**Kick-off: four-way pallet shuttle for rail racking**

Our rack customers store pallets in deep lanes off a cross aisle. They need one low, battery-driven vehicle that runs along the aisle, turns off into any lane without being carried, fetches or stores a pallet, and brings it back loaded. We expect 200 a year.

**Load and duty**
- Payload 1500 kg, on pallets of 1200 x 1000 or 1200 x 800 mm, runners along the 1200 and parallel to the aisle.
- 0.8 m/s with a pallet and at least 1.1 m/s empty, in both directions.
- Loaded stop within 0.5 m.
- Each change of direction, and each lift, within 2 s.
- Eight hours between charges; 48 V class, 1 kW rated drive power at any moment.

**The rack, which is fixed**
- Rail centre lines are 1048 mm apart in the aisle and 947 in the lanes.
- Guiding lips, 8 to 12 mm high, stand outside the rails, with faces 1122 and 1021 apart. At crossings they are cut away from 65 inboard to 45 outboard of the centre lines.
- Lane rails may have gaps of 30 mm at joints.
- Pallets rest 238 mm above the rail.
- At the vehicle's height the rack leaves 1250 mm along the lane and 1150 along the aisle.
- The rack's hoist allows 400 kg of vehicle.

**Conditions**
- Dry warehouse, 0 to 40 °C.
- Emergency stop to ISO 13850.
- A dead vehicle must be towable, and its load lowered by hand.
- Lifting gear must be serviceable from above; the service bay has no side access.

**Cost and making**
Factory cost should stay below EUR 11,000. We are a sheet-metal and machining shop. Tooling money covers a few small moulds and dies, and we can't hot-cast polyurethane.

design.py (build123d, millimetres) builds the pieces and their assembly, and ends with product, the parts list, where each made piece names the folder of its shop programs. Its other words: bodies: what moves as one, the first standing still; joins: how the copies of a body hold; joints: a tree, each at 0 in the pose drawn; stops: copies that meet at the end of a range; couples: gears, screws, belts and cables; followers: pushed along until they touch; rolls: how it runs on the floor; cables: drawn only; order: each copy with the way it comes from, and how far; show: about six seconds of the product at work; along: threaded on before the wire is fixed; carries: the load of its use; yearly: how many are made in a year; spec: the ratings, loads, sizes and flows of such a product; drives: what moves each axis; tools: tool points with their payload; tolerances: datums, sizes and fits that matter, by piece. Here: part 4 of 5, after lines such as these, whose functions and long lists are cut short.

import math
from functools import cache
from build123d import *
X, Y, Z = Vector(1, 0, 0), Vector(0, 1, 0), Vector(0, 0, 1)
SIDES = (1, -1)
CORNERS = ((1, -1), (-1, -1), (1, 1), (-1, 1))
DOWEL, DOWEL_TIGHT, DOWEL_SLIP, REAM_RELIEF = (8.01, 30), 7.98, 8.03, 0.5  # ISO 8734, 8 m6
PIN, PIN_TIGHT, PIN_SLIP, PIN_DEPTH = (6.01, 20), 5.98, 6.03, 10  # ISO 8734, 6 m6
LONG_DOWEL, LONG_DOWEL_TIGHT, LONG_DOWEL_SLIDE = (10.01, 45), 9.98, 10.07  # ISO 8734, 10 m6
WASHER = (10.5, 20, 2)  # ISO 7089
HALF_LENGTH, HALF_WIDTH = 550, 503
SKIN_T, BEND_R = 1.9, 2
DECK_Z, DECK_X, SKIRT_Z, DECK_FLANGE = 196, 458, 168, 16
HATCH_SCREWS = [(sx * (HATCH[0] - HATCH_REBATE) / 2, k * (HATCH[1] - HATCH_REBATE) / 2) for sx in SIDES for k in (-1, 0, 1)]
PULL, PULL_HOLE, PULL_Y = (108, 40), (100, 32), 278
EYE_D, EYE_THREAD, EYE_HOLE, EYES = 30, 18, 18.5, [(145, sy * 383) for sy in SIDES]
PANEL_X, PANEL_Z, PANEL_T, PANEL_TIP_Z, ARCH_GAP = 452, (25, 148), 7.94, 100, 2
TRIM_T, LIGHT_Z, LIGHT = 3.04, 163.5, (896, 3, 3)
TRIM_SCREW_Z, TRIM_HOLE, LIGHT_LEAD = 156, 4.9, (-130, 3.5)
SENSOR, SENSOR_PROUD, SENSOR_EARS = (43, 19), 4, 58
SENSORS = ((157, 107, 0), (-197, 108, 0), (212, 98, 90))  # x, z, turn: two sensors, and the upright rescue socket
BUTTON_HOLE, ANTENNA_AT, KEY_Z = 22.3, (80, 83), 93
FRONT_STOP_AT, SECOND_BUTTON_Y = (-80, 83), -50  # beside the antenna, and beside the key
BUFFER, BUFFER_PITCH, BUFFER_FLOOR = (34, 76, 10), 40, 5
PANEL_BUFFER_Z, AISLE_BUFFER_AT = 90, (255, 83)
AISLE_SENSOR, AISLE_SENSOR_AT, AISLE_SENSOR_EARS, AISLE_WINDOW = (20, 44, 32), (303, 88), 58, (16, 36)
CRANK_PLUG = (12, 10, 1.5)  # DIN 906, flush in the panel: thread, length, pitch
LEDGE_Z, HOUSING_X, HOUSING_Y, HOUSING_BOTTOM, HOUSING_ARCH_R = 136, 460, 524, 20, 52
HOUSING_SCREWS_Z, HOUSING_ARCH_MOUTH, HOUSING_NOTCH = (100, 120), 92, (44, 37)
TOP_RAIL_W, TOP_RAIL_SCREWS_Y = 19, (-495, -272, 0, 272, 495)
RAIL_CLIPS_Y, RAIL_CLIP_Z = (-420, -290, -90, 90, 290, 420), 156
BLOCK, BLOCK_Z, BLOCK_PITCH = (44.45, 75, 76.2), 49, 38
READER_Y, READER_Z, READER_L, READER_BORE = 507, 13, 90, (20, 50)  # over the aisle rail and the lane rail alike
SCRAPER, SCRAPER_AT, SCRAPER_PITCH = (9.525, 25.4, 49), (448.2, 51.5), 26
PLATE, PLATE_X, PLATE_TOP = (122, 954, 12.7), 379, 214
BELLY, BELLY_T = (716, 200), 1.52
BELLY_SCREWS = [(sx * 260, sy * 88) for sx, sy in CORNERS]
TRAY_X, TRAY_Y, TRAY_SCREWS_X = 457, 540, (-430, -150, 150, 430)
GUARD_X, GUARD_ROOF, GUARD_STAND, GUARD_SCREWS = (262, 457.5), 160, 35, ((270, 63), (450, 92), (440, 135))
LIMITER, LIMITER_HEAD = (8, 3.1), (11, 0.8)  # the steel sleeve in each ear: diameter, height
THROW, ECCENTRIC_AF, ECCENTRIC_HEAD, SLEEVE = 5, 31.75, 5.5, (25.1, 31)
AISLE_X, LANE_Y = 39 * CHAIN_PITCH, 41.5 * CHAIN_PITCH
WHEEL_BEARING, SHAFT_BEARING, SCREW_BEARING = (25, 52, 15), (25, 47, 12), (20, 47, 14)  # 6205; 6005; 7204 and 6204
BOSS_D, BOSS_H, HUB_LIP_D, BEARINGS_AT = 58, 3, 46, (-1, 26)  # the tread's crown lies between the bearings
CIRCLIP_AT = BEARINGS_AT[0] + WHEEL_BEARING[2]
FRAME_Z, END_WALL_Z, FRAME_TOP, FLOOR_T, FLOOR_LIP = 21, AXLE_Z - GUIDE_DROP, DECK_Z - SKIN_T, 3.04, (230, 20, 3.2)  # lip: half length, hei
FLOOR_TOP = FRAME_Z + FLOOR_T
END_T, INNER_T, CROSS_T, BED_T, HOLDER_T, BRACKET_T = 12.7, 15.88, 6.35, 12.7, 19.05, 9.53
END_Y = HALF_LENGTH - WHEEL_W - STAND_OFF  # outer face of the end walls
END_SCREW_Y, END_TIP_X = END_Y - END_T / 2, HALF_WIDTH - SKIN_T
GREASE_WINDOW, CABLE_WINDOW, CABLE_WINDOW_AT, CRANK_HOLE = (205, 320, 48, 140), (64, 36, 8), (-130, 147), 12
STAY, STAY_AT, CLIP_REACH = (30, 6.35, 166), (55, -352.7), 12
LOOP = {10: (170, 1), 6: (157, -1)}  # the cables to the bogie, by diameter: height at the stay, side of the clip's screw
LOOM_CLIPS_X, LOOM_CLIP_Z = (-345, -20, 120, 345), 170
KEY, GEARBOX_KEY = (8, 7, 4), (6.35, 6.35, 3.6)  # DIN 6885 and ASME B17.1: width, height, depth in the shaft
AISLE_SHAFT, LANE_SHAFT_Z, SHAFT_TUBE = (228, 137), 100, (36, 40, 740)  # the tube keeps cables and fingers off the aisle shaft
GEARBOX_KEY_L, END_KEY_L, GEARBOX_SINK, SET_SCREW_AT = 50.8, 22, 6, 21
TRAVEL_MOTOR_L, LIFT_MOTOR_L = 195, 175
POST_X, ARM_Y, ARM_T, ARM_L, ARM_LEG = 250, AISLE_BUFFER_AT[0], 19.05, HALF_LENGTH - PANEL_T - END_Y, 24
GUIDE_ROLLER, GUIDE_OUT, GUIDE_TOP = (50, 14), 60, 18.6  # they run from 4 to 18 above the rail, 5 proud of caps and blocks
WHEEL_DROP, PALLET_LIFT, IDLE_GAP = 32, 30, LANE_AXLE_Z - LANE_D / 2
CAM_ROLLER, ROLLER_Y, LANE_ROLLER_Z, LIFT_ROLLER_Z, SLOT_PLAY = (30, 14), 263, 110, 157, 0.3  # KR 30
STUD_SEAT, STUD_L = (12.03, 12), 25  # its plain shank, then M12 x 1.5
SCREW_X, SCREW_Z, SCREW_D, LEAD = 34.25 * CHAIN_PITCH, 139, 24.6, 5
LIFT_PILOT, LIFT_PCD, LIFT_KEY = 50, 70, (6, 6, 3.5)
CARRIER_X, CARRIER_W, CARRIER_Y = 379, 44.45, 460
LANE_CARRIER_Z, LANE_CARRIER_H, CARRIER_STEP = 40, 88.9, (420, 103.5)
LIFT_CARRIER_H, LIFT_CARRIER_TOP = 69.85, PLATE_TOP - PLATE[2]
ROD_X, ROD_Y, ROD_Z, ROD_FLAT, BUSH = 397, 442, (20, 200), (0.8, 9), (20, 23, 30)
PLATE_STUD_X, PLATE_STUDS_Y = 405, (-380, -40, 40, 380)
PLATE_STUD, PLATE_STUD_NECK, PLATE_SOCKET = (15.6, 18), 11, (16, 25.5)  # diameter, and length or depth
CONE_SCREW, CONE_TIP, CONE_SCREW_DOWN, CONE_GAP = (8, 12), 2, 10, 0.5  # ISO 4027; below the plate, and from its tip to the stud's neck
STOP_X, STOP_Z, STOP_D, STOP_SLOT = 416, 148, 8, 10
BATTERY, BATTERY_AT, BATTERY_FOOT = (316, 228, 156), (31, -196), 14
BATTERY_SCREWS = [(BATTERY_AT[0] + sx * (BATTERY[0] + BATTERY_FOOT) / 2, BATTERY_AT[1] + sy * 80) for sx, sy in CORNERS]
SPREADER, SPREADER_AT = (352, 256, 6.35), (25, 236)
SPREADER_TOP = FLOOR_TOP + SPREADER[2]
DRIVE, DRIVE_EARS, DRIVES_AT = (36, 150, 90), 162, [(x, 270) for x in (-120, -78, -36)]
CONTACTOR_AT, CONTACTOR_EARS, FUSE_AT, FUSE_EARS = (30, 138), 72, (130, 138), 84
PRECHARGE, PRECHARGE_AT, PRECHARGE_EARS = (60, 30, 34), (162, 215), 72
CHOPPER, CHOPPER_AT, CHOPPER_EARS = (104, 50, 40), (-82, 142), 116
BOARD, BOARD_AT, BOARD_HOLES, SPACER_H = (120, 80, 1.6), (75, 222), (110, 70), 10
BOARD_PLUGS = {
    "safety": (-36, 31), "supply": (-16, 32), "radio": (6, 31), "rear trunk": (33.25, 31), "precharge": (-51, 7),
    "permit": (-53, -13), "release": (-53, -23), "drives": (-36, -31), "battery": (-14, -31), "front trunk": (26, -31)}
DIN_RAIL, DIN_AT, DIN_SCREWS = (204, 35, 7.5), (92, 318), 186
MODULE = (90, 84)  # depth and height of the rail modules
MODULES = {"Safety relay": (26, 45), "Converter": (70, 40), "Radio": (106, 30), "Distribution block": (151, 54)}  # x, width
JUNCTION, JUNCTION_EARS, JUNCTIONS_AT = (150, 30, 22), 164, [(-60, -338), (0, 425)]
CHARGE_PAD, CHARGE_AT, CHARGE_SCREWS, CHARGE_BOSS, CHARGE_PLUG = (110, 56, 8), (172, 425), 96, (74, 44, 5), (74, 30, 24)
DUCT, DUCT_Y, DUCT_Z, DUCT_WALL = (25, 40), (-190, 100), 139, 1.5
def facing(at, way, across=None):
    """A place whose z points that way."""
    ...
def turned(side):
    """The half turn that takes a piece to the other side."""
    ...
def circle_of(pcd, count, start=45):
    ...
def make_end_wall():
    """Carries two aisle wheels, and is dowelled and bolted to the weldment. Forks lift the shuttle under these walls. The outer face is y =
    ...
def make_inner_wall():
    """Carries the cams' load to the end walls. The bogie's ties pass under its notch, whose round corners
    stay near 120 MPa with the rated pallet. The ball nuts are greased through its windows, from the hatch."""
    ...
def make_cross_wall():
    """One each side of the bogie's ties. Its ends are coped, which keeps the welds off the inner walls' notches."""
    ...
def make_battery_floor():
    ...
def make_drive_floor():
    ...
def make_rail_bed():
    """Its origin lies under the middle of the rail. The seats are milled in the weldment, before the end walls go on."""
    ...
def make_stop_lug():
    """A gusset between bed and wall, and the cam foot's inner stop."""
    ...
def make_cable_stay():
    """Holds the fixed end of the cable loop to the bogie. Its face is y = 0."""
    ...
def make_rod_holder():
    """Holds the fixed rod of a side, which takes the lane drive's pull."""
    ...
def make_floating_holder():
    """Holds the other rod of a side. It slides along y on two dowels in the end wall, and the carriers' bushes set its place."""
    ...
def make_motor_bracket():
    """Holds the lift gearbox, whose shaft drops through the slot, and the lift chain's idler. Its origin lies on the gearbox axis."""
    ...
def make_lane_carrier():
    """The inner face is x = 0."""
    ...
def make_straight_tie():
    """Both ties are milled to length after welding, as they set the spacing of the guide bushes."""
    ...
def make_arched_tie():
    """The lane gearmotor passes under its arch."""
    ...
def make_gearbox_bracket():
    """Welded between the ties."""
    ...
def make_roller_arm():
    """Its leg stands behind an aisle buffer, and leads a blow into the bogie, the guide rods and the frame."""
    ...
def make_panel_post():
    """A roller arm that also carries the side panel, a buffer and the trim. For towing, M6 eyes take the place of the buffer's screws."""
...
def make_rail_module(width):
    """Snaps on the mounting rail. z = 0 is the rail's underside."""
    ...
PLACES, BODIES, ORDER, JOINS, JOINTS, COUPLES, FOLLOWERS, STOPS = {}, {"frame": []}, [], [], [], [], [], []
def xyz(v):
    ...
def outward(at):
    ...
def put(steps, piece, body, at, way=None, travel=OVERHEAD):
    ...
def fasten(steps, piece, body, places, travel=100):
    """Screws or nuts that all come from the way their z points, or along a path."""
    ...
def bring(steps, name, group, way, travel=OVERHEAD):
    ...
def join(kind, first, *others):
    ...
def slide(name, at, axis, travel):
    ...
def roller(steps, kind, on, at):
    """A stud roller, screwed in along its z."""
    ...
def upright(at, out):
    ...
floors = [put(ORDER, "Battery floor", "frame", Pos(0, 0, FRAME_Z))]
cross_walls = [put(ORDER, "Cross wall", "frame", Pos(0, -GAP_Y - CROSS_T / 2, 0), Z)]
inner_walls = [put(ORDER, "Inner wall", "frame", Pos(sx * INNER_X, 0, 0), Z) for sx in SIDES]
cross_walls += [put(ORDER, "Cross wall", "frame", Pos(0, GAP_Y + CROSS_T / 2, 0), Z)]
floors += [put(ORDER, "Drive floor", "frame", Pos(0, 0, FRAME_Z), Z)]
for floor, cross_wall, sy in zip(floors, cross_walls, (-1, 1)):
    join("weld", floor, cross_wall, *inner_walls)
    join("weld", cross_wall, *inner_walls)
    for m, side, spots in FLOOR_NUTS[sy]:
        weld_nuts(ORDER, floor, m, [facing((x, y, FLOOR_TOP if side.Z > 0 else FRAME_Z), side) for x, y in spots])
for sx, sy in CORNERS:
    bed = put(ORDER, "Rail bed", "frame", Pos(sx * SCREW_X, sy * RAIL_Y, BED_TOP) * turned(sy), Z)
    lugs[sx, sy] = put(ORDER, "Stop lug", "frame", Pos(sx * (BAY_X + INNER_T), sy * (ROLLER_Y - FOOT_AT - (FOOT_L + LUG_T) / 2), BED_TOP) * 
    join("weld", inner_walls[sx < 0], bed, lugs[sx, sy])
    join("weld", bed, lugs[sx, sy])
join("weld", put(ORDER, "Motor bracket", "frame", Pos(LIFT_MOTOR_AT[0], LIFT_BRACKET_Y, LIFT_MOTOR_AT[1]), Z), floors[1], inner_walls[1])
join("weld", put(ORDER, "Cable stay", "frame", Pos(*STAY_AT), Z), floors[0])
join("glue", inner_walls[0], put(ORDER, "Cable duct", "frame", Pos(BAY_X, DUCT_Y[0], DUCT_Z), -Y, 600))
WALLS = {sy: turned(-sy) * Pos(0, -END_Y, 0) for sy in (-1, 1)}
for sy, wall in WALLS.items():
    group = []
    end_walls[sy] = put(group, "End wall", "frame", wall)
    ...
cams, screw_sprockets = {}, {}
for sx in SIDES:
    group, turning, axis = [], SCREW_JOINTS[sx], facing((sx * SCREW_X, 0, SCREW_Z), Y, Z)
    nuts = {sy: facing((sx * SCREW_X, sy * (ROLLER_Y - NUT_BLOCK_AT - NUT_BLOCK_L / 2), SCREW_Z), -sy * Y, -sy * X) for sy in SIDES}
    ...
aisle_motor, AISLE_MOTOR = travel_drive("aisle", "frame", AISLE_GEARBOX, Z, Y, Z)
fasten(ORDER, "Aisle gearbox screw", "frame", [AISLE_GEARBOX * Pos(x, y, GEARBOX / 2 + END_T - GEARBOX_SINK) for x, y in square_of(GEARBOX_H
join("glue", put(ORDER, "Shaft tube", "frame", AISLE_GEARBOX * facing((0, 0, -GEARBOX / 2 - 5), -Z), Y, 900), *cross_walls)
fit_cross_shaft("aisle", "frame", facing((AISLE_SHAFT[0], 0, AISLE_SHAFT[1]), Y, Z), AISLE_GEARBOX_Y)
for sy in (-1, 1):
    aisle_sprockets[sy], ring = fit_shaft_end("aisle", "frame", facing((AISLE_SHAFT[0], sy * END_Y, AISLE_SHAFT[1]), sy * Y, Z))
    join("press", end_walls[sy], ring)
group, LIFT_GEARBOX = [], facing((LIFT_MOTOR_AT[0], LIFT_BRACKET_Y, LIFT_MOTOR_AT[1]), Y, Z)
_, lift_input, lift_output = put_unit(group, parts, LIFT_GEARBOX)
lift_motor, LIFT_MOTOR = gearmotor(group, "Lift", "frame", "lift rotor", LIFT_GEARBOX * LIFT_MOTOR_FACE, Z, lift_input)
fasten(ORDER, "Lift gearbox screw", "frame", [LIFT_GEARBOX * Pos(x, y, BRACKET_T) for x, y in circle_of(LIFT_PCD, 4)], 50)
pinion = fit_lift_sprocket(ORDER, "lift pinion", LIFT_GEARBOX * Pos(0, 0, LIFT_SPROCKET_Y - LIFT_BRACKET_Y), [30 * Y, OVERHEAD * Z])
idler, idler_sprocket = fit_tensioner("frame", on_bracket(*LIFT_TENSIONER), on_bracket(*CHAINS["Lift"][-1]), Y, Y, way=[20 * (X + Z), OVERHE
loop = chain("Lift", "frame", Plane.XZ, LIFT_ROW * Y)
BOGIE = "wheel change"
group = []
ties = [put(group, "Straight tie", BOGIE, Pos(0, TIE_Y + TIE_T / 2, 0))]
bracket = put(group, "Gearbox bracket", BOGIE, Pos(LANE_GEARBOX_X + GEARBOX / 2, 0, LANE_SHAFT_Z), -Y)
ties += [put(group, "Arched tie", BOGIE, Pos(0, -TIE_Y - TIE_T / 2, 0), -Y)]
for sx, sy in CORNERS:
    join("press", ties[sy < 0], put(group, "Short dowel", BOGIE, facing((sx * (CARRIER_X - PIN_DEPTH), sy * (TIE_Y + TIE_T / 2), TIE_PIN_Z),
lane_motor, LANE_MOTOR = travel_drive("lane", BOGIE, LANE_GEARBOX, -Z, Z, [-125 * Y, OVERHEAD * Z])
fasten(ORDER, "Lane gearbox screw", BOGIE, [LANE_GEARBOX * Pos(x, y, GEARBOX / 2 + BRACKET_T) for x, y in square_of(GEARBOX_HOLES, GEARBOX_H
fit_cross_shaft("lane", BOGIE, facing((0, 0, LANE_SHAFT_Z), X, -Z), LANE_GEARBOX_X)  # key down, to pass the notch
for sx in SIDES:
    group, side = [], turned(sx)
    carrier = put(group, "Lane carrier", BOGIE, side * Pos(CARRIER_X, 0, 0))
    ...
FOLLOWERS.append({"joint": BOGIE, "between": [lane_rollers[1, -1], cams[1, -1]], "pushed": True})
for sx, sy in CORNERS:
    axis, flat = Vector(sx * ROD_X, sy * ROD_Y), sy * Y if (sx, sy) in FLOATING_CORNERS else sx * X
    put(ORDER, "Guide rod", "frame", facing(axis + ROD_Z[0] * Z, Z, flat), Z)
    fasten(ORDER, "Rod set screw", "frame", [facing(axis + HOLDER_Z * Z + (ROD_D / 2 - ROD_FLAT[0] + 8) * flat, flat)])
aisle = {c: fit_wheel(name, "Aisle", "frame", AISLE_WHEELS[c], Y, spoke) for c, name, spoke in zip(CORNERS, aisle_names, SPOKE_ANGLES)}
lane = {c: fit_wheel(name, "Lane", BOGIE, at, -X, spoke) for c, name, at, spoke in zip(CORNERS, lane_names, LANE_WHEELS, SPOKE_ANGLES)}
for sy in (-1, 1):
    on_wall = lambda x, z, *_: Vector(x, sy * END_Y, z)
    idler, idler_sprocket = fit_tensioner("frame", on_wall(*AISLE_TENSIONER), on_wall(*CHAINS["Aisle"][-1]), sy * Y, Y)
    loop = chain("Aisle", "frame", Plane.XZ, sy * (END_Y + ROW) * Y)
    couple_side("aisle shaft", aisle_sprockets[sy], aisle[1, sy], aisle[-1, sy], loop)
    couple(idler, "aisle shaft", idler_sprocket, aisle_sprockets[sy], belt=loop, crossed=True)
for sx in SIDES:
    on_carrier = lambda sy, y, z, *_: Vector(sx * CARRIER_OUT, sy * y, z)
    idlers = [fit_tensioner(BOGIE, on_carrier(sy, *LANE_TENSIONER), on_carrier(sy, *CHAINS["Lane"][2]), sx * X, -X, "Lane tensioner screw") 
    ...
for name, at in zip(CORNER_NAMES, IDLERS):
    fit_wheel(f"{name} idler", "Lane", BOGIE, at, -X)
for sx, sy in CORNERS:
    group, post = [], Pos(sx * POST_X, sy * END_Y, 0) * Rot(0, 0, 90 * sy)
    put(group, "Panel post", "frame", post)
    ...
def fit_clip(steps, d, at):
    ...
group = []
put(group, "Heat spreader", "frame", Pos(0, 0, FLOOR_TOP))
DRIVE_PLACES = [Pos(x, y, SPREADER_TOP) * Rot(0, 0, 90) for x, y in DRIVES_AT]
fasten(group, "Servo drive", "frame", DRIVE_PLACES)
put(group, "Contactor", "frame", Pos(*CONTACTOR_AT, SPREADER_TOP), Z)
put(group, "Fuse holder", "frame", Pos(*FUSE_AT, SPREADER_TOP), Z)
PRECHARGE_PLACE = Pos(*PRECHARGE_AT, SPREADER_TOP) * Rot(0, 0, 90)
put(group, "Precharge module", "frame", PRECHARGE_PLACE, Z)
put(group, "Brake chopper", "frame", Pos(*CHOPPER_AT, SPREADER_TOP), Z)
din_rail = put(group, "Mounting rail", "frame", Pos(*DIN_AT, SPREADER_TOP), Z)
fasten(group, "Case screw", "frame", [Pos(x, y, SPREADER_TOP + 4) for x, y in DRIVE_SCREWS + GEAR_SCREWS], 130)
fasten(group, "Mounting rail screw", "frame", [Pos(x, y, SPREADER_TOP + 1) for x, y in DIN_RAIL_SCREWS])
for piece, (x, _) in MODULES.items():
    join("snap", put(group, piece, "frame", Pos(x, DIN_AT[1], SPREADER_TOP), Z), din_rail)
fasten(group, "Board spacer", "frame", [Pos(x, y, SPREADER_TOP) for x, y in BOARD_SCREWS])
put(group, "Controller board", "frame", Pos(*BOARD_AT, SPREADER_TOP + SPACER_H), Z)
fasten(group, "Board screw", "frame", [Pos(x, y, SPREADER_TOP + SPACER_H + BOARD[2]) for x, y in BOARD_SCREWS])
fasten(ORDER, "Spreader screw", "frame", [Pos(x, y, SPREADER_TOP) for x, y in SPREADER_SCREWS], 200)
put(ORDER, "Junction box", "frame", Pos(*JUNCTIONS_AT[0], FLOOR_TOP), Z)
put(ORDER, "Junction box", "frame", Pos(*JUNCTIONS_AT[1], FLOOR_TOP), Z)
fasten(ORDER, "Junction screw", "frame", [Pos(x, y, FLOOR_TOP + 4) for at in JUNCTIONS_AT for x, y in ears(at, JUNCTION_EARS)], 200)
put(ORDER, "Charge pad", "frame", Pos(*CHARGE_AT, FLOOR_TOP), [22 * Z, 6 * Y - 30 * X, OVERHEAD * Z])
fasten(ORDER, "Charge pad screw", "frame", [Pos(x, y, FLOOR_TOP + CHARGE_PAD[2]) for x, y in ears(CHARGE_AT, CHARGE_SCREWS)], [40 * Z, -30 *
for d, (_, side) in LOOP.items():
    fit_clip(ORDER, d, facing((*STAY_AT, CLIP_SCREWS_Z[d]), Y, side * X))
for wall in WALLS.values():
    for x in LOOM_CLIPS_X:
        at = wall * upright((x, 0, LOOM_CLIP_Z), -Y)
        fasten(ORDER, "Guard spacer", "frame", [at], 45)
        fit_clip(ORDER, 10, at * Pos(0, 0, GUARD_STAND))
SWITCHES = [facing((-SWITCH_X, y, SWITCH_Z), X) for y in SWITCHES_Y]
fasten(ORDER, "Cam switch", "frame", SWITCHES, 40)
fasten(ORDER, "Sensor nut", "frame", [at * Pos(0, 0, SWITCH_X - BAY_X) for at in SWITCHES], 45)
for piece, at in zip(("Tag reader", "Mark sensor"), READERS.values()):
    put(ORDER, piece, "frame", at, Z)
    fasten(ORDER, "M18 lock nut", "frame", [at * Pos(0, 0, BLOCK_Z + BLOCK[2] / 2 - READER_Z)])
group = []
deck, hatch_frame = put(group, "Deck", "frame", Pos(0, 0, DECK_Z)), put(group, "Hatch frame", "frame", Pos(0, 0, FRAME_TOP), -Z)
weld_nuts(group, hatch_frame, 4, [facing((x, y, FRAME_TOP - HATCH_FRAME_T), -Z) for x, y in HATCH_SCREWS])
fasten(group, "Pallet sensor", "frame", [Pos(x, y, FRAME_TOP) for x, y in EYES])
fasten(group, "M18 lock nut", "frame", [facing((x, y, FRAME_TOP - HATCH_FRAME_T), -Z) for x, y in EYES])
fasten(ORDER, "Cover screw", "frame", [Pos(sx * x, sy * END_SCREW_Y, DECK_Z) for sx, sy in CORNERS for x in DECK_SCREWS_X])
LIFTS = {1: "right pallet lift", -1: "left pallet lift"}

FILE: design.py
for sx, body in LIFTS.items():
    group, side, bottom = [], turned(sx), LIFT_CARRIER_TOP - LIFT_CARRIER_H
    carrier = put(group, "Lift carrier", body, side * Pos(CARRIER_X, 0, 0))
    for sy in SIDES:
        join("press", carrier, put(group, "Guide bush", body, Pos(sx * ROD_X, sy * ROD_Y, bottom + 1), -Z))
        ring = roller(group, "Cam", body, facing((sx * CARRIER_X, sy * ROLLER_Y, LIFT_ROLLER_Z), -sx * X))
    plate, studs = [], [side * Pos(PLATE_STUD_X, y, LIFT_CARRIER_TOP) for y in PLATE_STUDS_Y]
    put(plate, "Lifting plate", body, side * Pos(PLATE_X, 0, LIFT_CARRIER_TOP))
    fasten(plate, "Plate stud", body, studs, [-60 * Z])
    fasten(plate, "Plate screw", body, [at * facing((0, 0, -PLATE_STUD[1]), -Z) for at in studs])
    bring(group, f"{body} plate", plate, Z)
    fasten(group, "Cone screw", body, [at * facing((PLATE_STUD_NECK / 2 + CONE_GAP + CONE_SCREW[1], 0, -CONE_SCREW_DOWN), X) for at in studs])
    bring(ORDER, body, group, Z)
    for sy in SIDES:  # keepers: the cams alone set the height, and these stay clear of the ends of their slots
        fasten(ORDER, "Stop screw", body, [facing((sx * STOP_X, sy * CARRIER_Y, STOP_Z), sy * Y)])
    slide(body, (sx * ROD_X, 0, LIFT_ROLLER_Z), Z, PALLET_LIFT)
    FOLLOWERS.append({"joint": body, "between": [ring, cams[sx, -1]], "toward": -1})


# 9. Guards, housings, panels, battery and hatch
def fit_button(steps, piece, at, wall):
    put(steps, piece, "frame", at, outward(at))
    fasten(steps, "Panel nut", "frame", [at * facing((0, 0, -wall), -Z)])


def fit_buffer(steps, at, screw_piece):
    put(steps, "Buffer", "frame", at, outward(at))
    fasten(steps, screw_piece, "frame", [at * Pos(0, s * BUFFER_PITCH / 2, BUFFER_FLOOR) for s in SIDES])


def fit_chain_cover(piece, body, at, guide):
    """A tray or guard comes up from below with its chain guide. The nuts bear on steel sleeves, under whose heads the guide can grow."""
    group, ears = [], [guide * Pos(x, y) for x, y in EARS]
    put(group, piece, body, at)
    put(group, "Chain guide", body, guide, Z)
    fasten(group, "Chain guide screw", body, [ear * facing((0, 0, -SKIN_T), -Z) for ear in ears])
    fasten(group, "Chain guide sleeve", body, ears)
    fasten(group, "Chain guide nut", body, [ear * Pos(0, 0, LIMITER[1] + LIMITER_HEAD[1]) for ear in ears])
    bring(ORDER, f"chain cover {len(PLACES['Chain guide'])}", group, -Z)


for sy, hand in CORNERS:
    group, wall = [], WALLS[sy]
    spots = [wall * facing((hand * x, 0, z), -Y) for x, z in GUARD_SCREWS]
    fasten(ORDER, "Guard spacer", "frame", spots)
    put(group, "Right wheel guard" if hand > 0 else "Left wheel guard", "frame", wall * Pos(hand * AISLE_X, -GUARD_STAND, 0))
    put(group, "Scraper", "frame", wall * Pos(hand * SCRAPER_AT[0], -GUARD_STAND - SKIN_T, SCRAPER_AT[1]), sy * Y)
    fasten(group, "Cover screw", "frame", [wall * facing((hand * x, -GUARD_STAND, z), Y) for x, z in SCRAPER_SCREWS])
    bring(ORDER, f"wheel guard {len(PLACES['Scraper'])}", group, sy * Y)
    fasten(ORDER, "Cover screw", "frame", [at * Pos(0, 0, GUARD_STAND + SKIN_T) for at in spots])
for side in map(turned, SIDES):
    fit_chain_cover("Chain tray", "frame", side * Pos(0, 0, END_WALL_Z), side * AISLE_GUIDE)
    fasten(ORDER, "Tray screw", "frame", [side * facing((x, END_SCREW_Y, END_WALL_Z - SKIN_T), -Z) for x in TRAY_SCREWS_X])
    fit_chain_cover("Chain guard", BOGIE, side, side * LANE_GUIDE)
    fasten(ORDER, "Cover screw", BOGIE, [side * facing((x, y, LANE_CARRIER_Z - SKIN_T), -Z) for x, y in HAT_SCREWS])

HOUSINGS = {sx: turned(sx) * Pos(HALF_WIDTH, 0, 0) for sx in SIDES}
for sx, at in HOUSINGS.items():
    group, rail = [], at * Pos(TOP_RAIL_SCREW_X - HALF_WIDTH, 0, LEDGE_Z)
    put(group, "End housing", "frame", at)
    put(group, "Top rail", "frame", rail, Z)
    fasten(group, "Cover screw", "frame", [rail * facing((0, y, -SKIN_T), -Z) for y in TOP_RAIL_SCREWS_Y])
    for y in RAIL_CLIPS_Y:
        fit_clip(group, 6, at * upright((HOUSING_X - HALF_WIDTH, y, RAIL_CLIP_Z), -X))
    fit_button(group, "Key switch" if sx > 0 else "Stop button", at * upright((0, 0, KEY_Z), X), SKIN_T)
    fit_button(group, "Stop button" if sx > 0 else "Hole plug", at * upright((0, SECOND_BUTTON_Y, KEY_Z), X), SKIN_T)
    for sy in SIDES:
        pad = at * upright((0, sy * AISLE_BUFFER_AT[0], AISLE_BUFFER_AT[1]), X)
        put(group, "Buffer backing", "frame", pad * Pos(0, 0, -SKIN_T), -sx * X)
        fit_buffer(group, pad, "Aisle buffer screw")
        put(group, "Aisle sensor", "frame", at * upright((-SKIN_T, sy * AISLE_SENSOR_AT[0], AISLE_SENSOR_AT[1]), X), -sx * X)
    fasten(group, "Aisle sensor screw", "frame", [at * facing(hole, X) for hole in AISLE_SENSOR_HOLES])
    bring(ORDER, f"housing {len(PLACES['End housing'])}", group, sx * X)
    fasten(ORDER, "Cover screw", "frame", [at * facing((0, sy * END_SCREW_Y, z), X) for sy in SIDES for z in HOUSING_SCREWS_Z])

PANELS = {sy: turned(-sy) * Pos(0, -HALF_LENGTH, 0) for sy in (-1, 1)}

for sy, panel in PANELS.items():
    group = []
    put(group, "Side panel" if sy < 0 else "Rear panel", "frame", panel)
    fasten(group, "Crank plug", "frame", [facing((-SCREW_X, sy * HALF_LENGTH, SCREW_Z), sy * Y)])
    for piece, at in zip(("Side sensor", "Side sensor", "Rescue socket"), SENSOR_PLACES):
        put(group, piece, "frame", panel * at, -sy * Y)
    fasten(group, "Sensor screw", "frame", [panel * at * facing((s * SENSOR_EARS / 2, 0, -PANEL_T - 3.5), -Z) for at in SENSOR_PLACES for s in SIDES])
    fit_button(group, "Antenna" if sy < 0 else "Stop button", panel * upright((ANTENNA_AT[0], 0, ANTENNA_AT[1]), -Y), PANEL_T)
    if sy < 0:
        fit_button(group, "Stop button", panel * upright((FRONT_STOP_AT[0], 0, FRONT_STOP_AT[1]), -Y), PANEL_T)
    bring(ORDER, f"panel {len(PLACES['Crank plug'])}", group, sy * Y)
    posts = [panel * upright((sx * POST_X, 0, PANEL_BUFFER_Z), -Y) for sx in SIDES]
    fasten(ORDER, "Panel screw", "frame", posts)
    for at in posts:
        fit_buffer(ORDER, at, "Panel buffer screw")
    trim = put(ORDER, "Trim strip", "frame", panel * Pos(0, PANEL_T, 0), sy * Y)
    fasten(ORDER, "Trim screw", "frame", [panel * facing((sx * POST_X, PANEL_T - TRIM_T, TRIM_SCREW_Z), -Y) for sx in SIDES])
    join("glue", trim, put(ORDER, "Status light", "frame", panel * Pos(0, PANEL_T - TRIM_T, LIGHT_Z), sy * Y))

put(ORDER, "Battery", "frame", Pos(*BATTERY_AT, FLOOR_TOP), Z)
fasten(ORDER, "Battery screw", "frame", [Pos(x, y, FLOOR_TOP + 4) for x, y in BATTERY_SCREWS], 200)
group = []
join("snap", put(group, "Hatch", "frame", Pos(0, 0, DECK_Z)), *fasten(group, "Pull", "frame", [Pos(0, sy * PULL_Y, DECK_Z) for sy in SIDES]))
bring(ORDER, "hatch", group, Z)
fasten(ORDER, "Hatch screw", "frame", [Pos(x, y, DECK_Z) for x, y in HATCH_SCREWS])
put(ORDER, "Belly cover", "frame", Pos(0, 0, FRAME_Z), -Z)
fasten(ORDER, "Cover screw", "frame", [facing((x, y, FRAME_Z - BELLY_T), -Z) for x, y in BELLY_SCREWS])


# Harness. Between duct, edge trim and clips it is bundled with ties, which are left out

CABLES = []
RED, BLACK, ORANGE, GREEN, VIOLET, GREY = (f"{colour} rubber" for colour in ("red", "black", "orange", "green", "#6b3fa0", "grey"))


def cable(d, finish, *corners, moving=0):
    """Runs through its corners with bends of three diameters. The last few points may ride on the bogie."""
    corners = [Vector(p) for p in corners]
    ways = [(b - a).normalized() for a, b in zip(corners, corners[1:])]
    points = [(corners[0], ways[0])]
    for at, before, after in zip(corners[1:], ways, ways[1:]):
        reach = 3.1 * d * math.tan(math.radians(before.get_angle(after)) / 2)
        points += [(at - reach * before, before), (at + reach * after, after)]
    points.append((corners[-1], ways[-1]))
    through = [[BOGIE if k >= len(points) - moving else "frame", xyz(at), xyz(way)] for k, (at, way) in enumerate(points)]
    CABLES.append({"d": d, "finish": finish, "through": through})


def at_z(point, z):
    return Vector(point.X, point.Y, z)


def bridge(d, finish, a, b, z, *via):
    """Up from one terminal, across at that height, and down into the other."""
    cable(d, finish, a, at_z(a, z), *[(x, y, z) for x, y in via], at_z(b, z), b)


def pole(name):
    return (Pos(*BATTERY_AT, FLOOR_TOP) * BATTERY_POLES[name] * Pos(0, 0, 2)).position


def drive_plug(k, name):
    return (DRIVE_PLACES[k] * Pos(DRIVE_PLUGS[name], 0, DRIVE[2] + PLUG_H)).position


def board_plug(name):
    return Vector(*BOARD_AT, SPREADER_TOP + SPACER_H + BOARD[2]) + BOARD_PLUGS[name]


def module_terminal(name, x, y):
    high = MODULE[1] if abs(y) < MODULE[0] / 2 - 16 else MODULE[1] - 14
    return Vector(MODULES[name][0] + x, DIN_AT[1] + y, SPREADER_TOP + high)


def motor_sockets(at, length):
    return [(at * Pos(0, SOCKET_REACH, z - length)).position for z in MOTOR_SOCKETS]


FUSE_IN, FUSE_TAP, FUSE_OUT = (Vector(*FUSE_AT, SPREADER_TOP + FUSE[2] + PLUG_H) + at for at in ((STUD_PITCH / 2, 0), (0, 8), (-STUD_PITCH / 2, 0)))
CONTACTOR_TOP = Vector(*CONTACTOR_AT, SPREADER_TOP + CONTACTOR[2] + PLUG_H)
CONTACTOR_IN, CONTACTOR_OUT = (CONTACTOR_TOP + (s * STUD_PITCH / 2, -8) for s in SIDES)
COIL_MINUS, COIL_PLUS, MIRROR = (CONTACTOR_TOP + (x, 14) for x in CONTACTOR_PLUGS.values())
FRONT_PORTS, REAR_PORTS = ([Vector(x + port, y, FLOOR_TOP + JUNCTION[2] + PLUG_H) for port in JUNCTION_PORTS] for x, y in JUNCTIONS_AT)
LANE_DRIVE, AISLE_DRIVE, LIFT_DRIVE = range(3)
LAYERS = (184, 173, 162)  # heights at which the heavy cables cross the drive bay
# Where each cable lies in the duct: x, z
LANES = {"aisle power": (256.5, 151), "lane power": (267.5, 151), "aisle encoder": (256.5, 140), "lane encoder": (267.5, 140), "antenna": (253, 126), "front stop": (257, 126), "right stop": (261, 126), "trunk": (267.5, 126)}


def through_duct(name):
    """From the drive bay to the battery bay."""
    x, z = LANES[name]
    return (x, DUCT_Y[1] + 16, z), (x, DUCT_Y[0] - 16, z)


def precharge_plug(name):
    return (PRECHARGE_PLACE * Pos(PRECHARGE_PLUGS[name], 0, PRECHARGE[2] + PLUG_H)).position


# 48 V
plus, minus = module_terminal("Distribution block", -14, -20), module_terminal("Distribution block", 14, -20)
cable(8, RED, pole("plus"), at_z(FUSE_IN, pole("plus").Z), FUSE_IN)
bridge(8, RED, FUSE_OUT, CONTACTOR_IN, 128)
bridge(8, RED, CONTACTOR_OUT, plus, 140, (CONTACTOR_OUT.X, 175))
cable(8, BLACK, pole("minus"), (pole("minus").X, 180, pole("minus").Z), at_z(minus, pole("minus").Z), minus)
plug, x = Vector(CHARGE_AT[0] + 25, CHARGE_AT[1] - CHARGE_PLUG[1] / 2, FLOOR_TOP + CHARGE_PLUG[2] - 8), SPREADER_AT[0] + SPREADER[0] / 2 + 16
cable(10, BLACK, plug, plug - 15 * Y, (x, 350, plug.Z), (x, 230, plug.Z), (pole("charge").X, 110, pole("charge").Z), pole("charge"))
for k, z in enumerate(LAYERS):
    bridge(10, BLACK, module_terminal("Distribution block", 16 - 16 * k, 12), drive_plug(k, "supply"), z)
bridge(3, RED, FUSE_OUT + 5 * Y, precharge_plug("in"), 92)
bridge(3, RED, precharge_plug("out"), CONTACTOR_OUT + 5 * X, 116, (100, 160))
bridge(6, BLACK, module_terminal("Distribution block", -14, -6), Vector(*CHOPPER_AT, SPREADER_TOP + CHOPPER[2] + PLUG_H), 149, (60, 270), (-5, CHOPPER_AT[1]))

# Motors: power with brake, and encoder
power, encoder = motor_sockets(LIFT_MOTOR, LIFT_MOTOR_L)
bridge(10, ORANGE, drive_plug(LIFT_DRIVE, "motor"), power, 162, (-75, power.Y))
bridge(6, GREEN, drive_plug(LIFT_DRIVE, "encoder"), encoder, 150, (-58, 205), (-58, encoder.Y))
power, encoder = motor_sockets(AISLE_MOTOR, TRAVEL_MOTOR_L)
plug, x = drive_plug(AISLE_DRIVE, "motor"), LANES["aisle power"][0]
cable(10, ORANGE, plug, at_z(plug, 173), (x, plug.Y, 173), (x, 165, 173), *through_duct("aisle power"), (x, -260, 172), (x, -331, 172), (150, -331, 172), (power.X, -331, power.Z), power)
plug = drive_plug(AISLE_DRIVE, "encoder")
cable(6, GREEN, plug, at_z(plug, 163), (x, plug.Y, 163), (x, 170, 160), *through_duct("aisle encoder"), (x, -265, 162), (x, -320, 162), (150, -320, 162), (encoder.X, -320, encoder.Z), encoder)
power, encoder = motor_sockets(LANE_MOTOR, TRAVEL_MOTOR_L)
plug, x, y, z = drive_plug(LANE_DRIVE, "motor"), LANES["lane power"][0] - 1, STAY_AT[1] + clip_rise(10), LOOP[10][0]
cable(10, ORANGE, plug, at_z(plug, 184), (x, plug.Y, 184), (x, 165, 184), *through_duct("lane power"), (x, -260, z), (x, y, z), (-60, y, z), (-250, y - 40, 183), at_z(power, 184), power, moving=3)
plug, y, z = drive_plug(LANE_DRIVE, "encoder"), STAY_AT[1] + clip_rise(6), LOOP[6][0]
cable(6, GREEN, plug, at_z(plug, 170), (x, plug.Y, 170), (x, 170, 168), *through_duct("lane encoder"), (x, -265, 161), (x, y, 161), (150, y, 161), (100, y, z), (-60, y, z), (-190, y - 30, 171), at_z(encoder, 172), encoder, moving=3)

# CAN
cable(5, VIOLET, pole("bus"), (pole("bus").X, 100, pole("bus").Z), at_z(board_plug("battery"), pole("bus").Z), board_plug("battery"))
bridge(5, VIOLET, board_plug("drives"), drive_plug(LIFT_DRIVE, "bus in"), 147, (0, 215), (0, drive_plug(LIFT_DRIVE, "bus in").Y))
for k in (LIFT_DRIVE, AISLE_DRIVE):
    bridge(5, VIOLET, drive_plug(k, "bus out"), drive_plug(k - 1, "bus in"), 147)
bridge(4, VIOLET, module_terminal("Radio", -8, -37), board_plug("radio"), 114)

# 24 V and stop circuit
bridge(3, RED, FUSE_TAP, module_terminal("Converter", 12, -20), 126, (FUSE_TAP.X, 220))
bridge(3, BLACK, module_terminal("Distribution block", 14, 25), module_terminal("Converter", 12, 25), 125)
bridge(4, GREY, module_terminal("Converter", 0, -37), board_plug("supply"), 114)
bridge(4, GREY, module_terminal("Safety relay", 12, -37), board_plug("safety"), 114)
bridge(3, GREY, module_terminal("Safety relay", 6, -20), COIL_PLUS, 128)
bridge(3, GREY, COIL_MINUS, board_plug("permit"), 116)
bridge(3, GREY, module_terminal("Safety relay", 16, -20), MIRROR, 128)
bridge(3, GREY, board_plug("precharge"), precharge_plug("control"), 86)
for k in range(3):
    bridge(3, GREY, module_terminal("Safety relay", -14, 4 * k - 20), drive_plug(k, "stop"), 148 - 4 * k)

# Brake release for towing, to the two travel drives only
aisle_release, lane_release = ((DRIVE_PLACES[k] * Pos(RELEASE_PLUG) * Pos(0, 0, PLUG_H)).position for k in (AISLE_DRIVE, LANE_DRIVE))
bridge(3, GREY, board_plug("release"), aisle_release + 2 * X, 154, (-8, 199), (-8, aisle_release.Y))
bridge(3, GREY, aisle_release - 2 * X, lane_release, 143)

# The trunks of the two junction boxes
front, rear = ((Pos(*at, FLOOR_TOP) * TRUNK_PLUG * Pos(0, 0, 2)).position for at in JUNCTIONS_AT)
plug, x, y = board_plug("front trunk"), LANES["trunk"][0] - 2, front.Y - 23
cable(7, GREY, front, (front.X, y, front.Z), (x, y, front.Z), (x, -320, front.Z), *through_duct("trunk")[::-1], (x, 155, 102), (x, plug.Y, 102), at_z(plug, 102), plug)
plug, x = board_plug("rear trunk"), 206
cable(7, GREY, rear, (rear.X, 375, rear.Z), (x, 375, 55), (x, 320, 70), (x, plug.Y, 90), at_z(plug, 90), plug)

# Outside each end wall a clipped loom runs above the chain to the wall's window. Places are those of the wall: y = 0 is its outer face.
LOOM_Y, LOOM_Z = -GUARD_STAND - clip_rise(10), LOOM_CLIP_Z + CLIP_REACH
LOOM_LANES = [*circle_of(6.2, 6, 0), (0, 0)]
leads_in_loom = {(sy, side): [] for sy, side in CORNERS}


def wall_lead(sy, outside, end, finish=GREY):
    """From its corners outside, along the loom and through the window. end: a port, or a function that gives the way on."""
    side = 1 if outside[-1][0] > CABLE_WINDOW_AT[0] else -1
    leads = leads_in_loom[sy, side]
    (dy, dz), x = LOOM_LANES[len(leads)], CABLE_WINDOW_AT[0] + side * (4 + 3.5 * len(leads))
    leads.append(x)
    lane = [(outside[-1][0] - side * 14, LOOM_Y + dy, LOOM_Z + dz), (x, LOOM_Y + dy, LOOM_Z + dz), (x, LOOM_Y + dy, CABLE_WINDOW_AT[1])]
    inward(sy, 3, finish, [*outside, *lane], end)


def inward(sy, d, finish, corners, end):
    """Down behind the wall, and on to a port at a height of its own, or along the floor."""
    x, count = corners[-1][0], sum(len(leads_in_loom[sy, side]) for side in SIDES)
    layer = 58 if callable(end) else 68 + 2 * count
    way = [(WALLS[sy] * Pos(p)).position for p in (*corners, (x, END_T + 12, CABLE_WINDOW_AT[1]), (x, END_T + 12, layer))]
    cable(d, finish, *way, *(end(way[-1]) if callable(end) else (at_z(end, layer), end)))


def to_module(terminal):
    """Under the lift chain, and over the back of the rail modules."""
    return lambda at: [(at.X, 369, at.Z), (at.X, 369, 134), at_z(terminal, 134), terminal]


def from_front(name, terminal):
    """Through the duct, under the shaft tube and over the rail modules. Leads in neighbouring lanes stay side by side."""
    x = LANES[name][0]
    front, rear = -113 - x, x + 5
    return lambda at: [(at.X, front, at.Z), (x, front, at.Z), (x, -280, at.Z), *through_duct(name)[::-1], (x, 155, 110), (x, rear, 110), (190, rear, 110), (terminal.X, rear, 134), at_z(terminal, 134), terminal]


def along_top_rail(hand, low, *first):
    """From a fitting in a housing: under its ledge, along the clips of its top rail, and round the wall's end."""
    x, z = hand * (HOUSING_X - clip_rise(6)), RAIL_CLIP_Z + CLIP_REACH + (-1.52 if low else 1.52)
    y = first[-1][1]
    return [*first, (x, y, UNDER_LEDGE), (x, y, z), (x, LOOM_Y, z), (hand * 420, LOOM_Y, LOOM_Z - 8)]


UNDER_LEDGE = LEDGE_Z - 10
PORTS = {-1: FRONT_PORTS[3:], 1: REAR_PORTS[:]}
for sy, ports in PORTS.items():
    for hand in SIDES:
        x, y, z = hand * (END_TIP_X + AISLE_SENSOR_PLUG[2]), END_Y - AISLE_SENSOR_AT[0], AISLE_SENSOR_AT[1] + AISLE_SENSOR_PLUG[1]
        wall_lead(sy, along_top_rail(hand, True, (x, y, z), (x, y, UNDER_LEDGE)), ports.pop(0))
    for x, z, _ in SENSORS:
        back, clear = (x, END_Y - HALF_LENGTH + SENSOR_BACK, z - 5), min(x, 185)
        rise = [(x, back[1] + 9.5, z - 5), *[(clear, back[1] + 9.5, z + 10)] * (clear < x), (clear, back[1] + 9.5, LOOM_CLIP_Z - 8)]
        wall_lead(sy, [back, *rise], ports.pop(0))
    x, y, z = ANTENNA_AT[0], END_Y - HALF_LENGTH + BUTTON_L, ANTENNA_AT[1]
    end = from_front("antenna", module_terminal("Radio", 0, 0)) if sy < 0 else to_module(module_terminal("Safety relay", -8, 20))
    wall_lead(sy, [(x, y, z), (x, y + 9.5, z), (x, y + 9.5, LOOM_CLIP_Z - 8)], end, BLACK if sy < 0 else GREY)
    x, y = LIGHT_LEAD[0], END_Y - HALF_LENGTH + PANEL_T - TRIM_T
    inward(sy, 2.5, GREY, [(x, y, LIGHT_Z), (x, y + 14, LIGHT_Z), (x, -20, CABLE_WINDOW_AT[1])], ports.pop(0))
# The key's on contact, the key's reset contact, and the stop button opposite
for hand, step, module, place in ((-1, 8, "Converter", -6), (-1, 12, "Safety relay", 16), (1, 8, "Safety relay", 8)):
    x, top = hand * (HALF_WIDTH - BUTTON_L + step), KEY_Z + 10
    way = along_top_rail(hand, False, (x, END_Y, top), (x, END_Y, UNDER_LEDGE), (x, END_Y - 32 - step, UNDER_LEDGE))
    wall_lead(1, way, to_module(module_terminal(module, place, 20)))
# The stop buttons in front and on the right
x, y, z = FRONT_STOP_AT[0], END_Y - HALF_LENGTH + BUTTON_L, FRONT_STOP_AT[1]
wall_lead(-1, [(x, y, z), (x, y + 9.5, z), (x, y + 9.5, LOOM_CLIP_Z - 8)], from_front("front stop", module_terminal("Safety relay", -6, 8)))
x, y = HALF_WIDTH - BUTTON_L + 8, END_Y + SECOND_BUTTON_Y
wall_lead(-1, along_top_rail(1, False, (x, y, KEY_Z + 10), (x, y, UNDER_LEDGE)), from_front("right stop", module_terminal("Safety relay", 0, 8)))
for hand in SIDES:
    x, y, inner = hand * (HALF_WIDTH - BLOCK[0] / 2), END_Y - READER_Y, hand * (PANEL_X + 1)
    wall_lead(1, [(x, y, READER_Z + READER_L), (x, y, UNDER_LEDGE), (inner, y + 7, UNDER_LEDGE), (inner - hand * 8, y + 7, 176), (hand * 400, LOOM_Y + 4, 176)], PORTS[1].pop(0))

# Pallet sensors and cam switches
for sy, (x, y) in zip(SIDES, EYES):
    eye, port = Vector(x - EYE_THREAD / 2 + 1, y, FRAME_TOP - sum(EYE_L) / 2), PORTS[sy].pop(0)
    across_bay = [(port.X, port.Y, eye.Z)] if sy > 0 else [(28, y, eye.Z), (28, -358, eye.Z), (28, -358, 110), at_z(port, 85)]
    cable(3, GREY, eye, eye - 30 * X, *across_bay, port)
SWITCH_TAILS = [(switch * Pos(0, 0, BARREL_L)).position for switch in SWITCHES]
for k, (tail, port) in enumerate(zip(SWITCH_TAILS, [FRONT_PORTS[0] + 2 * X, *FRONT_PORTS[1:3]])):
    z = 98 + 8 * k
    cable(3, GREY, tail, tail + 11 * X, at_z(tail + 11 * X, z), (tail.X + 11, port.Y, z), at_z(port, z), port)
tail, port, z = SWITCH_TAILS[-1], FRONT_PORTS[0] - 2 * X, 90  # the two end switches share a twin-lead plug
cable(3, GREY, tail, tail + 11 * X, at_z(tail + 11 * X, z), (tail.X + 30, port.Y, z), at_z(port, z), port)


if __name__ == "__main__":
    assembly = Compound(children=[
        *[at * make_battery_floor() for at in PLACES["Battery floor"]],  # Battery floor
        *[at * make_drive_floor() for at in PLACES["Drive floor"]],  # Drive floor
        *[at * make_cross_wall() for at in PLACES["Cross wall"]],  # Cross wall
        *[at * make_inner_wall() for at in PLACES["Inner wall"]],  # Inner wall
        *[at * make_end_wall() for at in PLACES["End wall"]],  # End wall
        *[at * make_rail_bed() for at in PLACES["Rail bed"]],  # Rail bed
        *[at * make_rod_holder() for at in PLACES["Rod holder"]],  # Rod holder
        *[at * make_motor_bracket() for at in PLACES["Motor bracket"]],  # Motor bracket
        *[at * make_stop_lug() for at in PLACES["Stop lug"]],  # Stop lug
        *[at * make_cable_stay() for at in PLACES["Cable stay"]],  # Cable stay
        *[at * make_straight_tie() for at in PLACES["Straight tie"]],  # Straight tie
        *[at * make_arched_tie() for at in PLACES["Arched tie"]],  # Arched tie
        *[at * make_gearbox_bracket() for at in PLACES["Gearbox bracket"]],  # Gearbox bracket
        *[at * make_lane_carrier() for at in PLACES["Lane carrier"]],  # Lane carrier
        *[at * make_lift_carrier() for at in PLACES["Lift carrier"]],  # Lift carrier
        *[at * make_cam_foot() for at in PLACES["Cam foot"]],  # Cam foot
        *[at * make_nut_block() for at in PLACES["Nut block"]],  # Nut block
        *[at * make_bearing_block() for at in PLACES["Bearing block"]],  # Bearing block
        *[at * make_corner_block() for at in PLACES["Corner block"]],  # Corner block
        *[at * make_side_panel() for at in PLACES["Side panel"]],  # Side panel
        *[at * make_aisle_cap() for at in PLACES["Aisle cap"]],  # Aisle cap
        *[at * make_lane_cap() for at in PLACES["Lane cap"]],  # Lane cap
        *[at * make_heat_spreader() for at in PLACES["Heat spreader"]],  # Heat spreader
        *[at * make_top_rail() for at in PLACES["Top rail"]],  # Top rail
        *[at * make_roller_arm() for at in PLACES["Roller arm"]],  # Roller arm
        *[at * make_panel_post() for at in PLACES["Panel post"]],  # Panel post
        *[at * make_trim_strip() for at in PLACES["Trim strip"]],  # Trim strip
        *[at * make_aisle_hub() for at in PLACES["Aisle hub"]],  # Aisle hub
        *[at * make_lane_hub() for at in PLACES["Lane hub"]],  # Lane hub
        *[at * make_aisle_tyre() for at in PLACES["Aisle tyre"]],  # Aisle tyre
        *[at * make_lane_tyre() for at in PLACES["Lane tyre"]],  # Lane tyre
        *[at * make_lifting_plate() for at in PLACES["Lifting plate"]],  # Lifting plate
        *[at * make_cam() for at in PLACES["Cam"]],  # Cam
        *[at * make_stub_axle() for at in PLACES["Stub axle"]],  # Stub axle
        *[at * make_end_washer() for at in PLACES["End washer"]],  # End washer
        *[at * make_wheel_sprocket() for at in PLACES["Wheel sprocket"]],  # Wheel sprocket

        *[at * make_drive_sprocket() for at in PLACES["Drive sprocket"]],  # Drive sprocket
        *[at * make_aisle_shaft() for at in PLACES["Aisle shaft"]],  # Aisle shaft
        *[at * make_lane_shaft() for at in PLACES["Lane shaft"]],  # Lane shaft
        *[at * make_eccentric() for at in PLACES["Eccentric"]],  # Eccentric
        *[at * make_guide_rod() for at in PLACES["Guide rod"]],  # Guide rod
        *[at * make_bearing_cover() for at in PLACES["Bearing cover"]],  # Bearing cover
        *[at * make_block_shim() for at in PLACES["Block shim"]],  # Block shim
        *[at * make_scraper() for at in PLACES["Scraper"]],  # Scraper
        *[at * make_deck() for at in PLACES["Deck"]],  # Deck
        *[at * make_hatch() for at in PLACES["Hatch"]],  # Hatch
        *[at * make_hatch_frame() for at in PLACES["Hatch frame"]],  # Hatch frame
        *[at * make_end_housing() for at in PLACES["End housing"]],  # End housing
        *[at * make_chain_tray() for at in PLACES["Chain tray"]],  # Chain tray
        *[at * make_chain_guard() for at in PLACES["Chain guard"]],  # Chain guard
        *[at * make_right_wheel_guard() for at in PLACES["Right wheel guard"]],  # Right wheel guard
        *[at * make_left_wheel_guard() for at in PLACES["Left wheel guard"]],  # Left wheel guard
        *[at * make_belly_cover() for at in PLACES["Belly cover"]],  # Belly cover
        *[at * make_controller_board() for at in PLACES["Controller board"]],  # Controller board
        *[at * make_rear_panel() for at in PLACES["Rear panel"]],  # Rear panel
        *[at * make_floating_holder() for at in PLACES["Floating holder"]],  # Floating holder
        *[at * make_plate_stud() for at in PLACES["Plate stud"]],  # Plate stud
        *[at * make_chain_guide() for at in PLACES["Chain guide"]],  # Chain guide
        *[at * make_buffer_backing() for at in PLACES["Buffer backing"]],  # Buffer backing
        *[at * make_motor(TRAVEL_MOTOR_L) for at in PLACES["Travel motor"]],  # Travel motor
        *[at * make_rotor() for at in PLACES["Travel rotor"]],  # Travel rotor
        *[at * make_motor(LIFT_MOTOR_L) for at in PLACES["Lift motor"]],  # Lift motor
        *[at * make_rotor() for at in PLACES["Lift rotor"]],  # Lift rotor
        *[at * make_travel_gearbox() for at in PLACES["Travel gearbox"]],  # Travel gearbox
        *[at * make_gearbox_input(TRAVEL_INPUT_L) for at in PLACES["Travel gearbox input"]],  # Travel gearbox input
        *[at * make_hollow_output() for at in PLACES["Travel gearbox output"]],  # Travel gearbox output
        *[at * make_lift_gearbox() for at in PLACES["Lift gearbox"]],  # Lift gearbox
        *[at * make_gearbox_input(LIFT_INPUT_L) for at in PLACES["Lift gearbox input"]],  # Lift gearbox input
        *[at * make_lift_output() for at in PLACES["Lift gearbox output"]],  # Lift gearbox output
        *[at * make_ball_screw() for at in PLACES["Ball screw"]],  # Ball screw
        *[at * make_ball_nut() for at in PLACES["Right-hand nut"]],  # Right-hand nut
        *[at * make_ball_nut() for at in PLACES["Left-hand nut"]],  # Left-hand nut
        *[at * make_profile_rail() for at in PLACES["Profile rail"]],  # Profile rail
        *[at * make_guide_block() for at in PLACES["Guide block"]],  # Guide block
        *[at * make_roller_stud(12, STUD_L, 20, CAM_ROLLER[1]) for at in PLACES["Cam roller stud"]],  # Cam roller stud
        *[at * make_roller_ring(CAM_ROLLER, 20) for at in PLACES["Cam roller"]],  # Cam roller
        *[at * make_roller_stud(8, 14, 14, GUIDE_ROLLER[1]) for at in PLACES["Guide roller stud"]],  # Guide roller stud
        *[at * make_roller_ring(GUIDE_ROLLER, 14) for at in PLACES["Guide roller"]],  # Guide roller
        *[at * make_dowel(DOWEL) for at in PLACES["Dowel"]],  # Dowel
        *[at * make_dowel(PIN) for at in PLACES["Short dowel"]],  # Short dowel
        *[at * make_dowel(LONG_DOWEL) for at in PLACES["Long dowel"]],  # Long dowel
        *[at * make_ring(BUSH[0] + 0.04, BUSH[1] + 0.04, BUSH[2]) for at in PLACES["Guide bush"]],  # Guide bush
        *[at * make_inner_ring(WHEEL_BEARING) for at in PLACES["Wheel bearing inner"]],  # Wheel bearing inner
        *[at * make_outer_ring(WHEEL_BEARING) for at in PLACES["Wheel bearing outer"]],  # Wheel bearing outer
        *[at * make_inner_ring(SHAFT_BEARING) for at in PLACES["Shaft bearing inner"]],  # Shaft bearing inner
        *[at * make_outer_ring(SHAFT_BEARING) for at in PLACES["Shaft bearing outer"]],  # Shaft bearing outer
        *[at * make_inner_ring(SCREW_BEARING) for at in PLACES["Thrust bearing inner"]],  # Thrust bearing inner
        *[at * make_outer_ring(SCREW_BEARING) for at in PLACES["Thrust bearing outer"]],  # Thrust bearing outer
        *[at * make_inner_ring(SCREW_BEARING) for at in PLACES["Floating bearing inner"]],  # Floating bearing inner
        *[at * make_outer_ring(SCREW_BEARING) for at in PLACES["Floating bearing outer"]],  # Floating bearing outer
        *[at * make_lock_nut() for at in PLACES["Lock nut"]],  # Lock nut
        *[at * make_shaft_clip() for at in PLACES["Shaft clip"]],  # Shaft clip
        *[at * make_inner_ring(SHAFT_BEARING) for at in PLACES["Idler ring"]],  # Idler ring
        *[at * make_idler_sprocket() for at in PLACES["Idler sprocket"]],  # Idler sprocket
        *[at * make_ring(*SLEEVE, IDLER_AT) for at in PLACES["Idler spacer"]],  # Idler spacer
        *[at * make_ring(*SLEEVE, BEARINGS_AT[1] - CIRCLIP_AT) for at in PLACES["Wheel spacer"]],  # Wheel spacer
        *[at * make_circlip() for at in PLACES["Circlip"]],  # Circlip
        *[at * make_key(GEARBOX_KEY, GEARBOX_KEY_L, True) for at in PLACES["Gearbox key"]],  # Gearbox key
        *[at * make_key(KEY, END_KEY_L, False) for at in PLACES["End key"]],  # End key
        *[at * make_key(LIFT_KEY, 20, False) for at in PLACES["Lift key"]],  # Lift key
        *[at * make_lift_sprocket() for at in PLACES["Lift sprocket"]],  # Lift sprocket
        *[at * make_chain("Lift") for at in PLACES["Lift chain"]],  # Lift chain
        *[at * make_chain("Aisle") for at in PLACES["Aisle chain"]],  # Aisle chain
        *[at * make_chain("Lane") for at in PLACES["Lane chain"]],  # Lane chain
        *[at * make_edging(CABLE_WINDOW, END_T, 4) for at in PLACES["Edge trim"]],  # Edge trim
        *[at * make_ring(*SHAFT_TUBE) for at in PLACES["Shaft tube"]],  # Shaft tube
        *[at * make_cable_duct() for at in PLACES["Cable duct"]],  # Cable duct
        *[at * make_cable_clip(10) for at in PLACES["Large cable clip"]],  # Large cable clip
        *[at * make_cable_clip(6) for at in PLACES["Small cable clip"]],  # Small cable clip
        *[at * make_buffer() for at in PLACES["Buffer"]],  # Buffer
        *[at * make_pull() for at in PLACES["Pull"]],  # Pull
        *[at * make_status_light() for at in PLACES["Status light"]],  # Status light
        *[at * make_side_sensor() for at in PLACES["Side sensor"]],  # Side sensor
        *[at * make_side_sensor() for at in PLACES["Rescue socket"]],  # Rescue socket
        *[at * make_aisle_sensor() for at in PLACES["Aisle sensor"]],  # Aisle sensor
        *[at * make_pallet_sensor() for at in PLACES["Pallet sensor"]],  # Pallet sensor
        *[at * make_barrel_sensor() for at in PLACES["Cam switch"]],  # Cam switch
        *[at * make_rail_reader() for at in PLACES["Mark sensor"]],  # Mark sensor
        *[at * make_rail_reader() for at in PLACES["Tag reader"]],  # Tag reader
        *[at * make_antenna() for at in PLACES["Antenna"]],  # Antenna
        *[at * make_stop_button() for at in PLACES["Stop button"]],  # Stop button
        *[at * make_hole_plug() for at in PLACES["Hole plug"]],  # Hole plug
        *[at * make_key_switch() for at in PLACES["Key switch"]],  # Key switch
        *[at * make_battery() for at in PLACES["Battery"]],  # Battery
        *[at * make_charge_pad() for at in PLACES["Charge pad"]],  # Charge pad
        *[at * make_servo_drive() for at in PLACES["Servo drive"]],  # Servo drive
        *[at * make_contactor() for at in PLACES["Contactor"]],  # Contactor
        *[at * make_precharge_module() for at in PLACES["Precharge module"]],  # Precharge module
        *[at * make_brake_chopper() for at in PLACES["Brake chopper"]],  # Brake chopper
        *[at * make_fuse_holder() for at in PLACES["Fuse holder"]],  # Fuse holder
        *[at * make_din_rail() for at in PLACES["Mounting rail"]],  # Mounting rail
        *[at * make_rail_module(MODULES["Safety relay"][1]) for at in PLACES["Safety relay"]],  # Safety relay
        *[at * make_rail_module(MODULES["Converter"][1]) for at in PLACES["Converter"]],  # Converter
        *[at * make_rail_module(MODULES["Radio"][1]) for at in PLACES["Radio"]],  # Radio
        *[at * make_rail_module(MODULES["Distribution block"][1]) for at in PLACES["Distribution block"]],  # Distribution block
        *[at * make_junction_box() for at in PLACES["Junction box"]],  # Junction box
        *[at * make_cap_screw(6, 20) for at in PLACES["Motor screw"]],  # Motor screw
        *[at * make_countersunk_screw(6, 20) for at in PLACES["Lift gearbox screw"]],  # Lift gearbox screw
        *[at * make_cap_screw(8, 22) for at in PLACES["Lane gearbox screw"]],  # Lane gearbox screw
        *[at * make_cap_screw(8, 20) for at in PLACES["Aisle gearbox screw"]],  # Aisle gearbox screw
        *[at * make_countersunk_screw(8, 20) for at in PLACES["Aisle axle screw"]],  # Aisle axle screw
        *[at * make_countersunk_screw(8, 25) for at in PLACES["Lane axle screw"]],  # Lane axle screw
        *[at * make_cap_screw(10, 35) for at in PLACES["Wall screw"]],  # Wall screw
        *[at * make_countersunk_screw(6, 25) for at in PLACES["Bed screw"]],  # Bed screw
        *[at * make_cap_screw(10, 35) for at in PLACES["Tensioner screw"]],  # Tensioner screw
        *[at * make_cap_screw(10, 40) for at in PLACES["Lane tensioner screw"]],  # Lane tensioner screw
        *[at * make_countersunk_screw(8, 20) for at in PLACES["End screw"]],  # End screw
        *[at * make_countersunk_screw(6, 25) for at in PLACES["Wheel sprocket screw"]],  # Wheel sprocket screw
        *[at * make_cap_screw(10, 55) for at in PLACES["Tie screw"]],  # Tie screw
        *[at * make_ring(*WASHER) for at in PLACES["Tie washer"]],  # Tie washer
        *[at * make_cap_screw(8, 50) for at in PLACES["Arm screw"]],  # Arm screw
        *[at * make_cap_screw(8, 30) for at in PLACES["Post screw"]],  # Post screw
        *[at * make_countersunk_screw(8, 30) for at in PLACES["Block screw"]],  # Block screw
        *[at * make_button_screw(6, 20) for at in PLACES["Rail screw"]],  # Rail screw
        *[at * make_cap_screw(6, 30) for at in PLACES["Guide block screw"]],  # Guide block screw
        *[at * make_cap_screw(10, 70) for at in PLACES["Cam foot screw"]],  # Cam foot screw
        *[at * make_cap_screw(8, 70) for at in PLACES["Nut block screw"]],  # Nut block screw
        *[at * make_cap_screw(6, 20) for at in PLACES["Nut screw"]],  # Nut screw
        *[at * make_cap_screw(8, 30) for at in PLACES["Bearing block screw"]],  # Bearing block screw
        *[at * make_cap_screw(6, 16) for at in PLACES["Bearing cover screw"]],  # Bearing cover screw
        *[at * make_cap_screw(6, 25) for at in PLACES["Plate screw"]],  # Plate screw
        *[at * make_cone_screw() for at in PLACES["Cone screw"]],  # Cone screw
        *[at * make_set_screw(*CRANK_PLUG[:2]) for at in PLACES["Crank plug"]],  # Crank plug
        *[at * make_countersunk_screw(4, 12) for at in PLACES["Chain guide screw"]],  # Chain guide screw
        *[at * make_limiter() for at in PLACES["Chain guide sleeve"]],  # Chain guide sleeve
        *[at * make_thin_nut(4, 7, 5) for at in PLACES["Chain guide nut"]],  # Chain guide nut
        *[at * make_stop_screw() for at in PLACES["Stop screw"]],  # Stop screw
        *[at * make_set_screw(8, 8) for at in PLACES["Rod set screw"]],  # Rod set screw
        *[at * make_set_screw(6, 10) for at in PLACES["Drive set screw"]],  # Drive set screw
        *[at * make_set_screw(5, 5) for at in PLACES["Sprocket set screw"]],  # Sprocket set screw
        *[at * make_button_screw(5, 10) for at in PLACES["Cover screw"]],  # Cover screw
        *[at * make_button_screw(5, 8) for at in PLACES["Clip screw"]],  # Clip screw
        *[at * make_countersunk_screw(4, 10) for at in PLACES["Hatch screw"]],  # Hatch screw
        *[at * make_countersunk_screw(4, 10) for at in PLACES["Tray screw"]],  # Tray screw
        *[at * make_countersunk_screw(6, 20) for at in PLACES["Panel screw"]],  # Panel screw
        *[at * make_countersunk_screw(4, 10) for at in PLACES["Trim screw"]],  # Trim screw
        *[at * make_button_screw(6, 25) for at in PLACES["Panel buffer screw"]],  # Panel buffer screw
        *[at * make_button_screw(6, 12) for at in PLACES["Aisle buffer screw"]],  # Aisle buffer screw
        *[at * make_countersunk_screw(4, 10) for at in PLACES["Aisle sensor screw"]],  # Aisle sensor screw
        *[at * make_cap_screw(3, 8) for at in PLACES["Sensor screw"]],  # Sensor screw
        *[at * make_cap_screw(6, 12) for at in PLACES["Battery screw"]],  # Battery screw
        *[at * make_cap_screw(5, 14) for at in PLACES["Spreader screw"]],  # Spreader screw
        *[at * make_cap_screw(4, 10) for at in PLACES["Case screw"]],  # Case screw
        *[at * make_cap_screw(4, 6) for at in PLACES["Mounting rail screw"]],  # Mounting rail screw
        *[at * make_cap_screw(5, 12) for at in PLACES["Junction screw"]],  # Junction screw
        *[at * make_cap_screw(5, 16) for at in PLACES["Charge pad screw"]],  # Charge pad screw
        *[at * make_cap_screw(3, 6) for at in PLACES["Board screw"]],  # Board screw
        *[at * make_spacer(3, 5.5, SPACER_H, 6, 7) for at in PLACES["Board spacer"]],  # Board spacer
        *[at * make_spacer(5, 8, GUARD_STAND, 8, 10) for at in PLACES["Guard spacer"]],  # Guard spacer
        *[at * make_weld_nut(4) for at in PLACES["M4 weld nut"]],  # M4 weld nut
        *[at * make_weld_nut(5) for at in PLACES["M5 weld nut"]],  # M5 weld nut
        *[at * make_weld_nut(6) for at in PLACES["M6 weld nut"]],  # M6 weld nut
        *[at * make_thin_nut(12, 18, 6) for at in PLACES["Sensor nut"]],  # Sensor nut
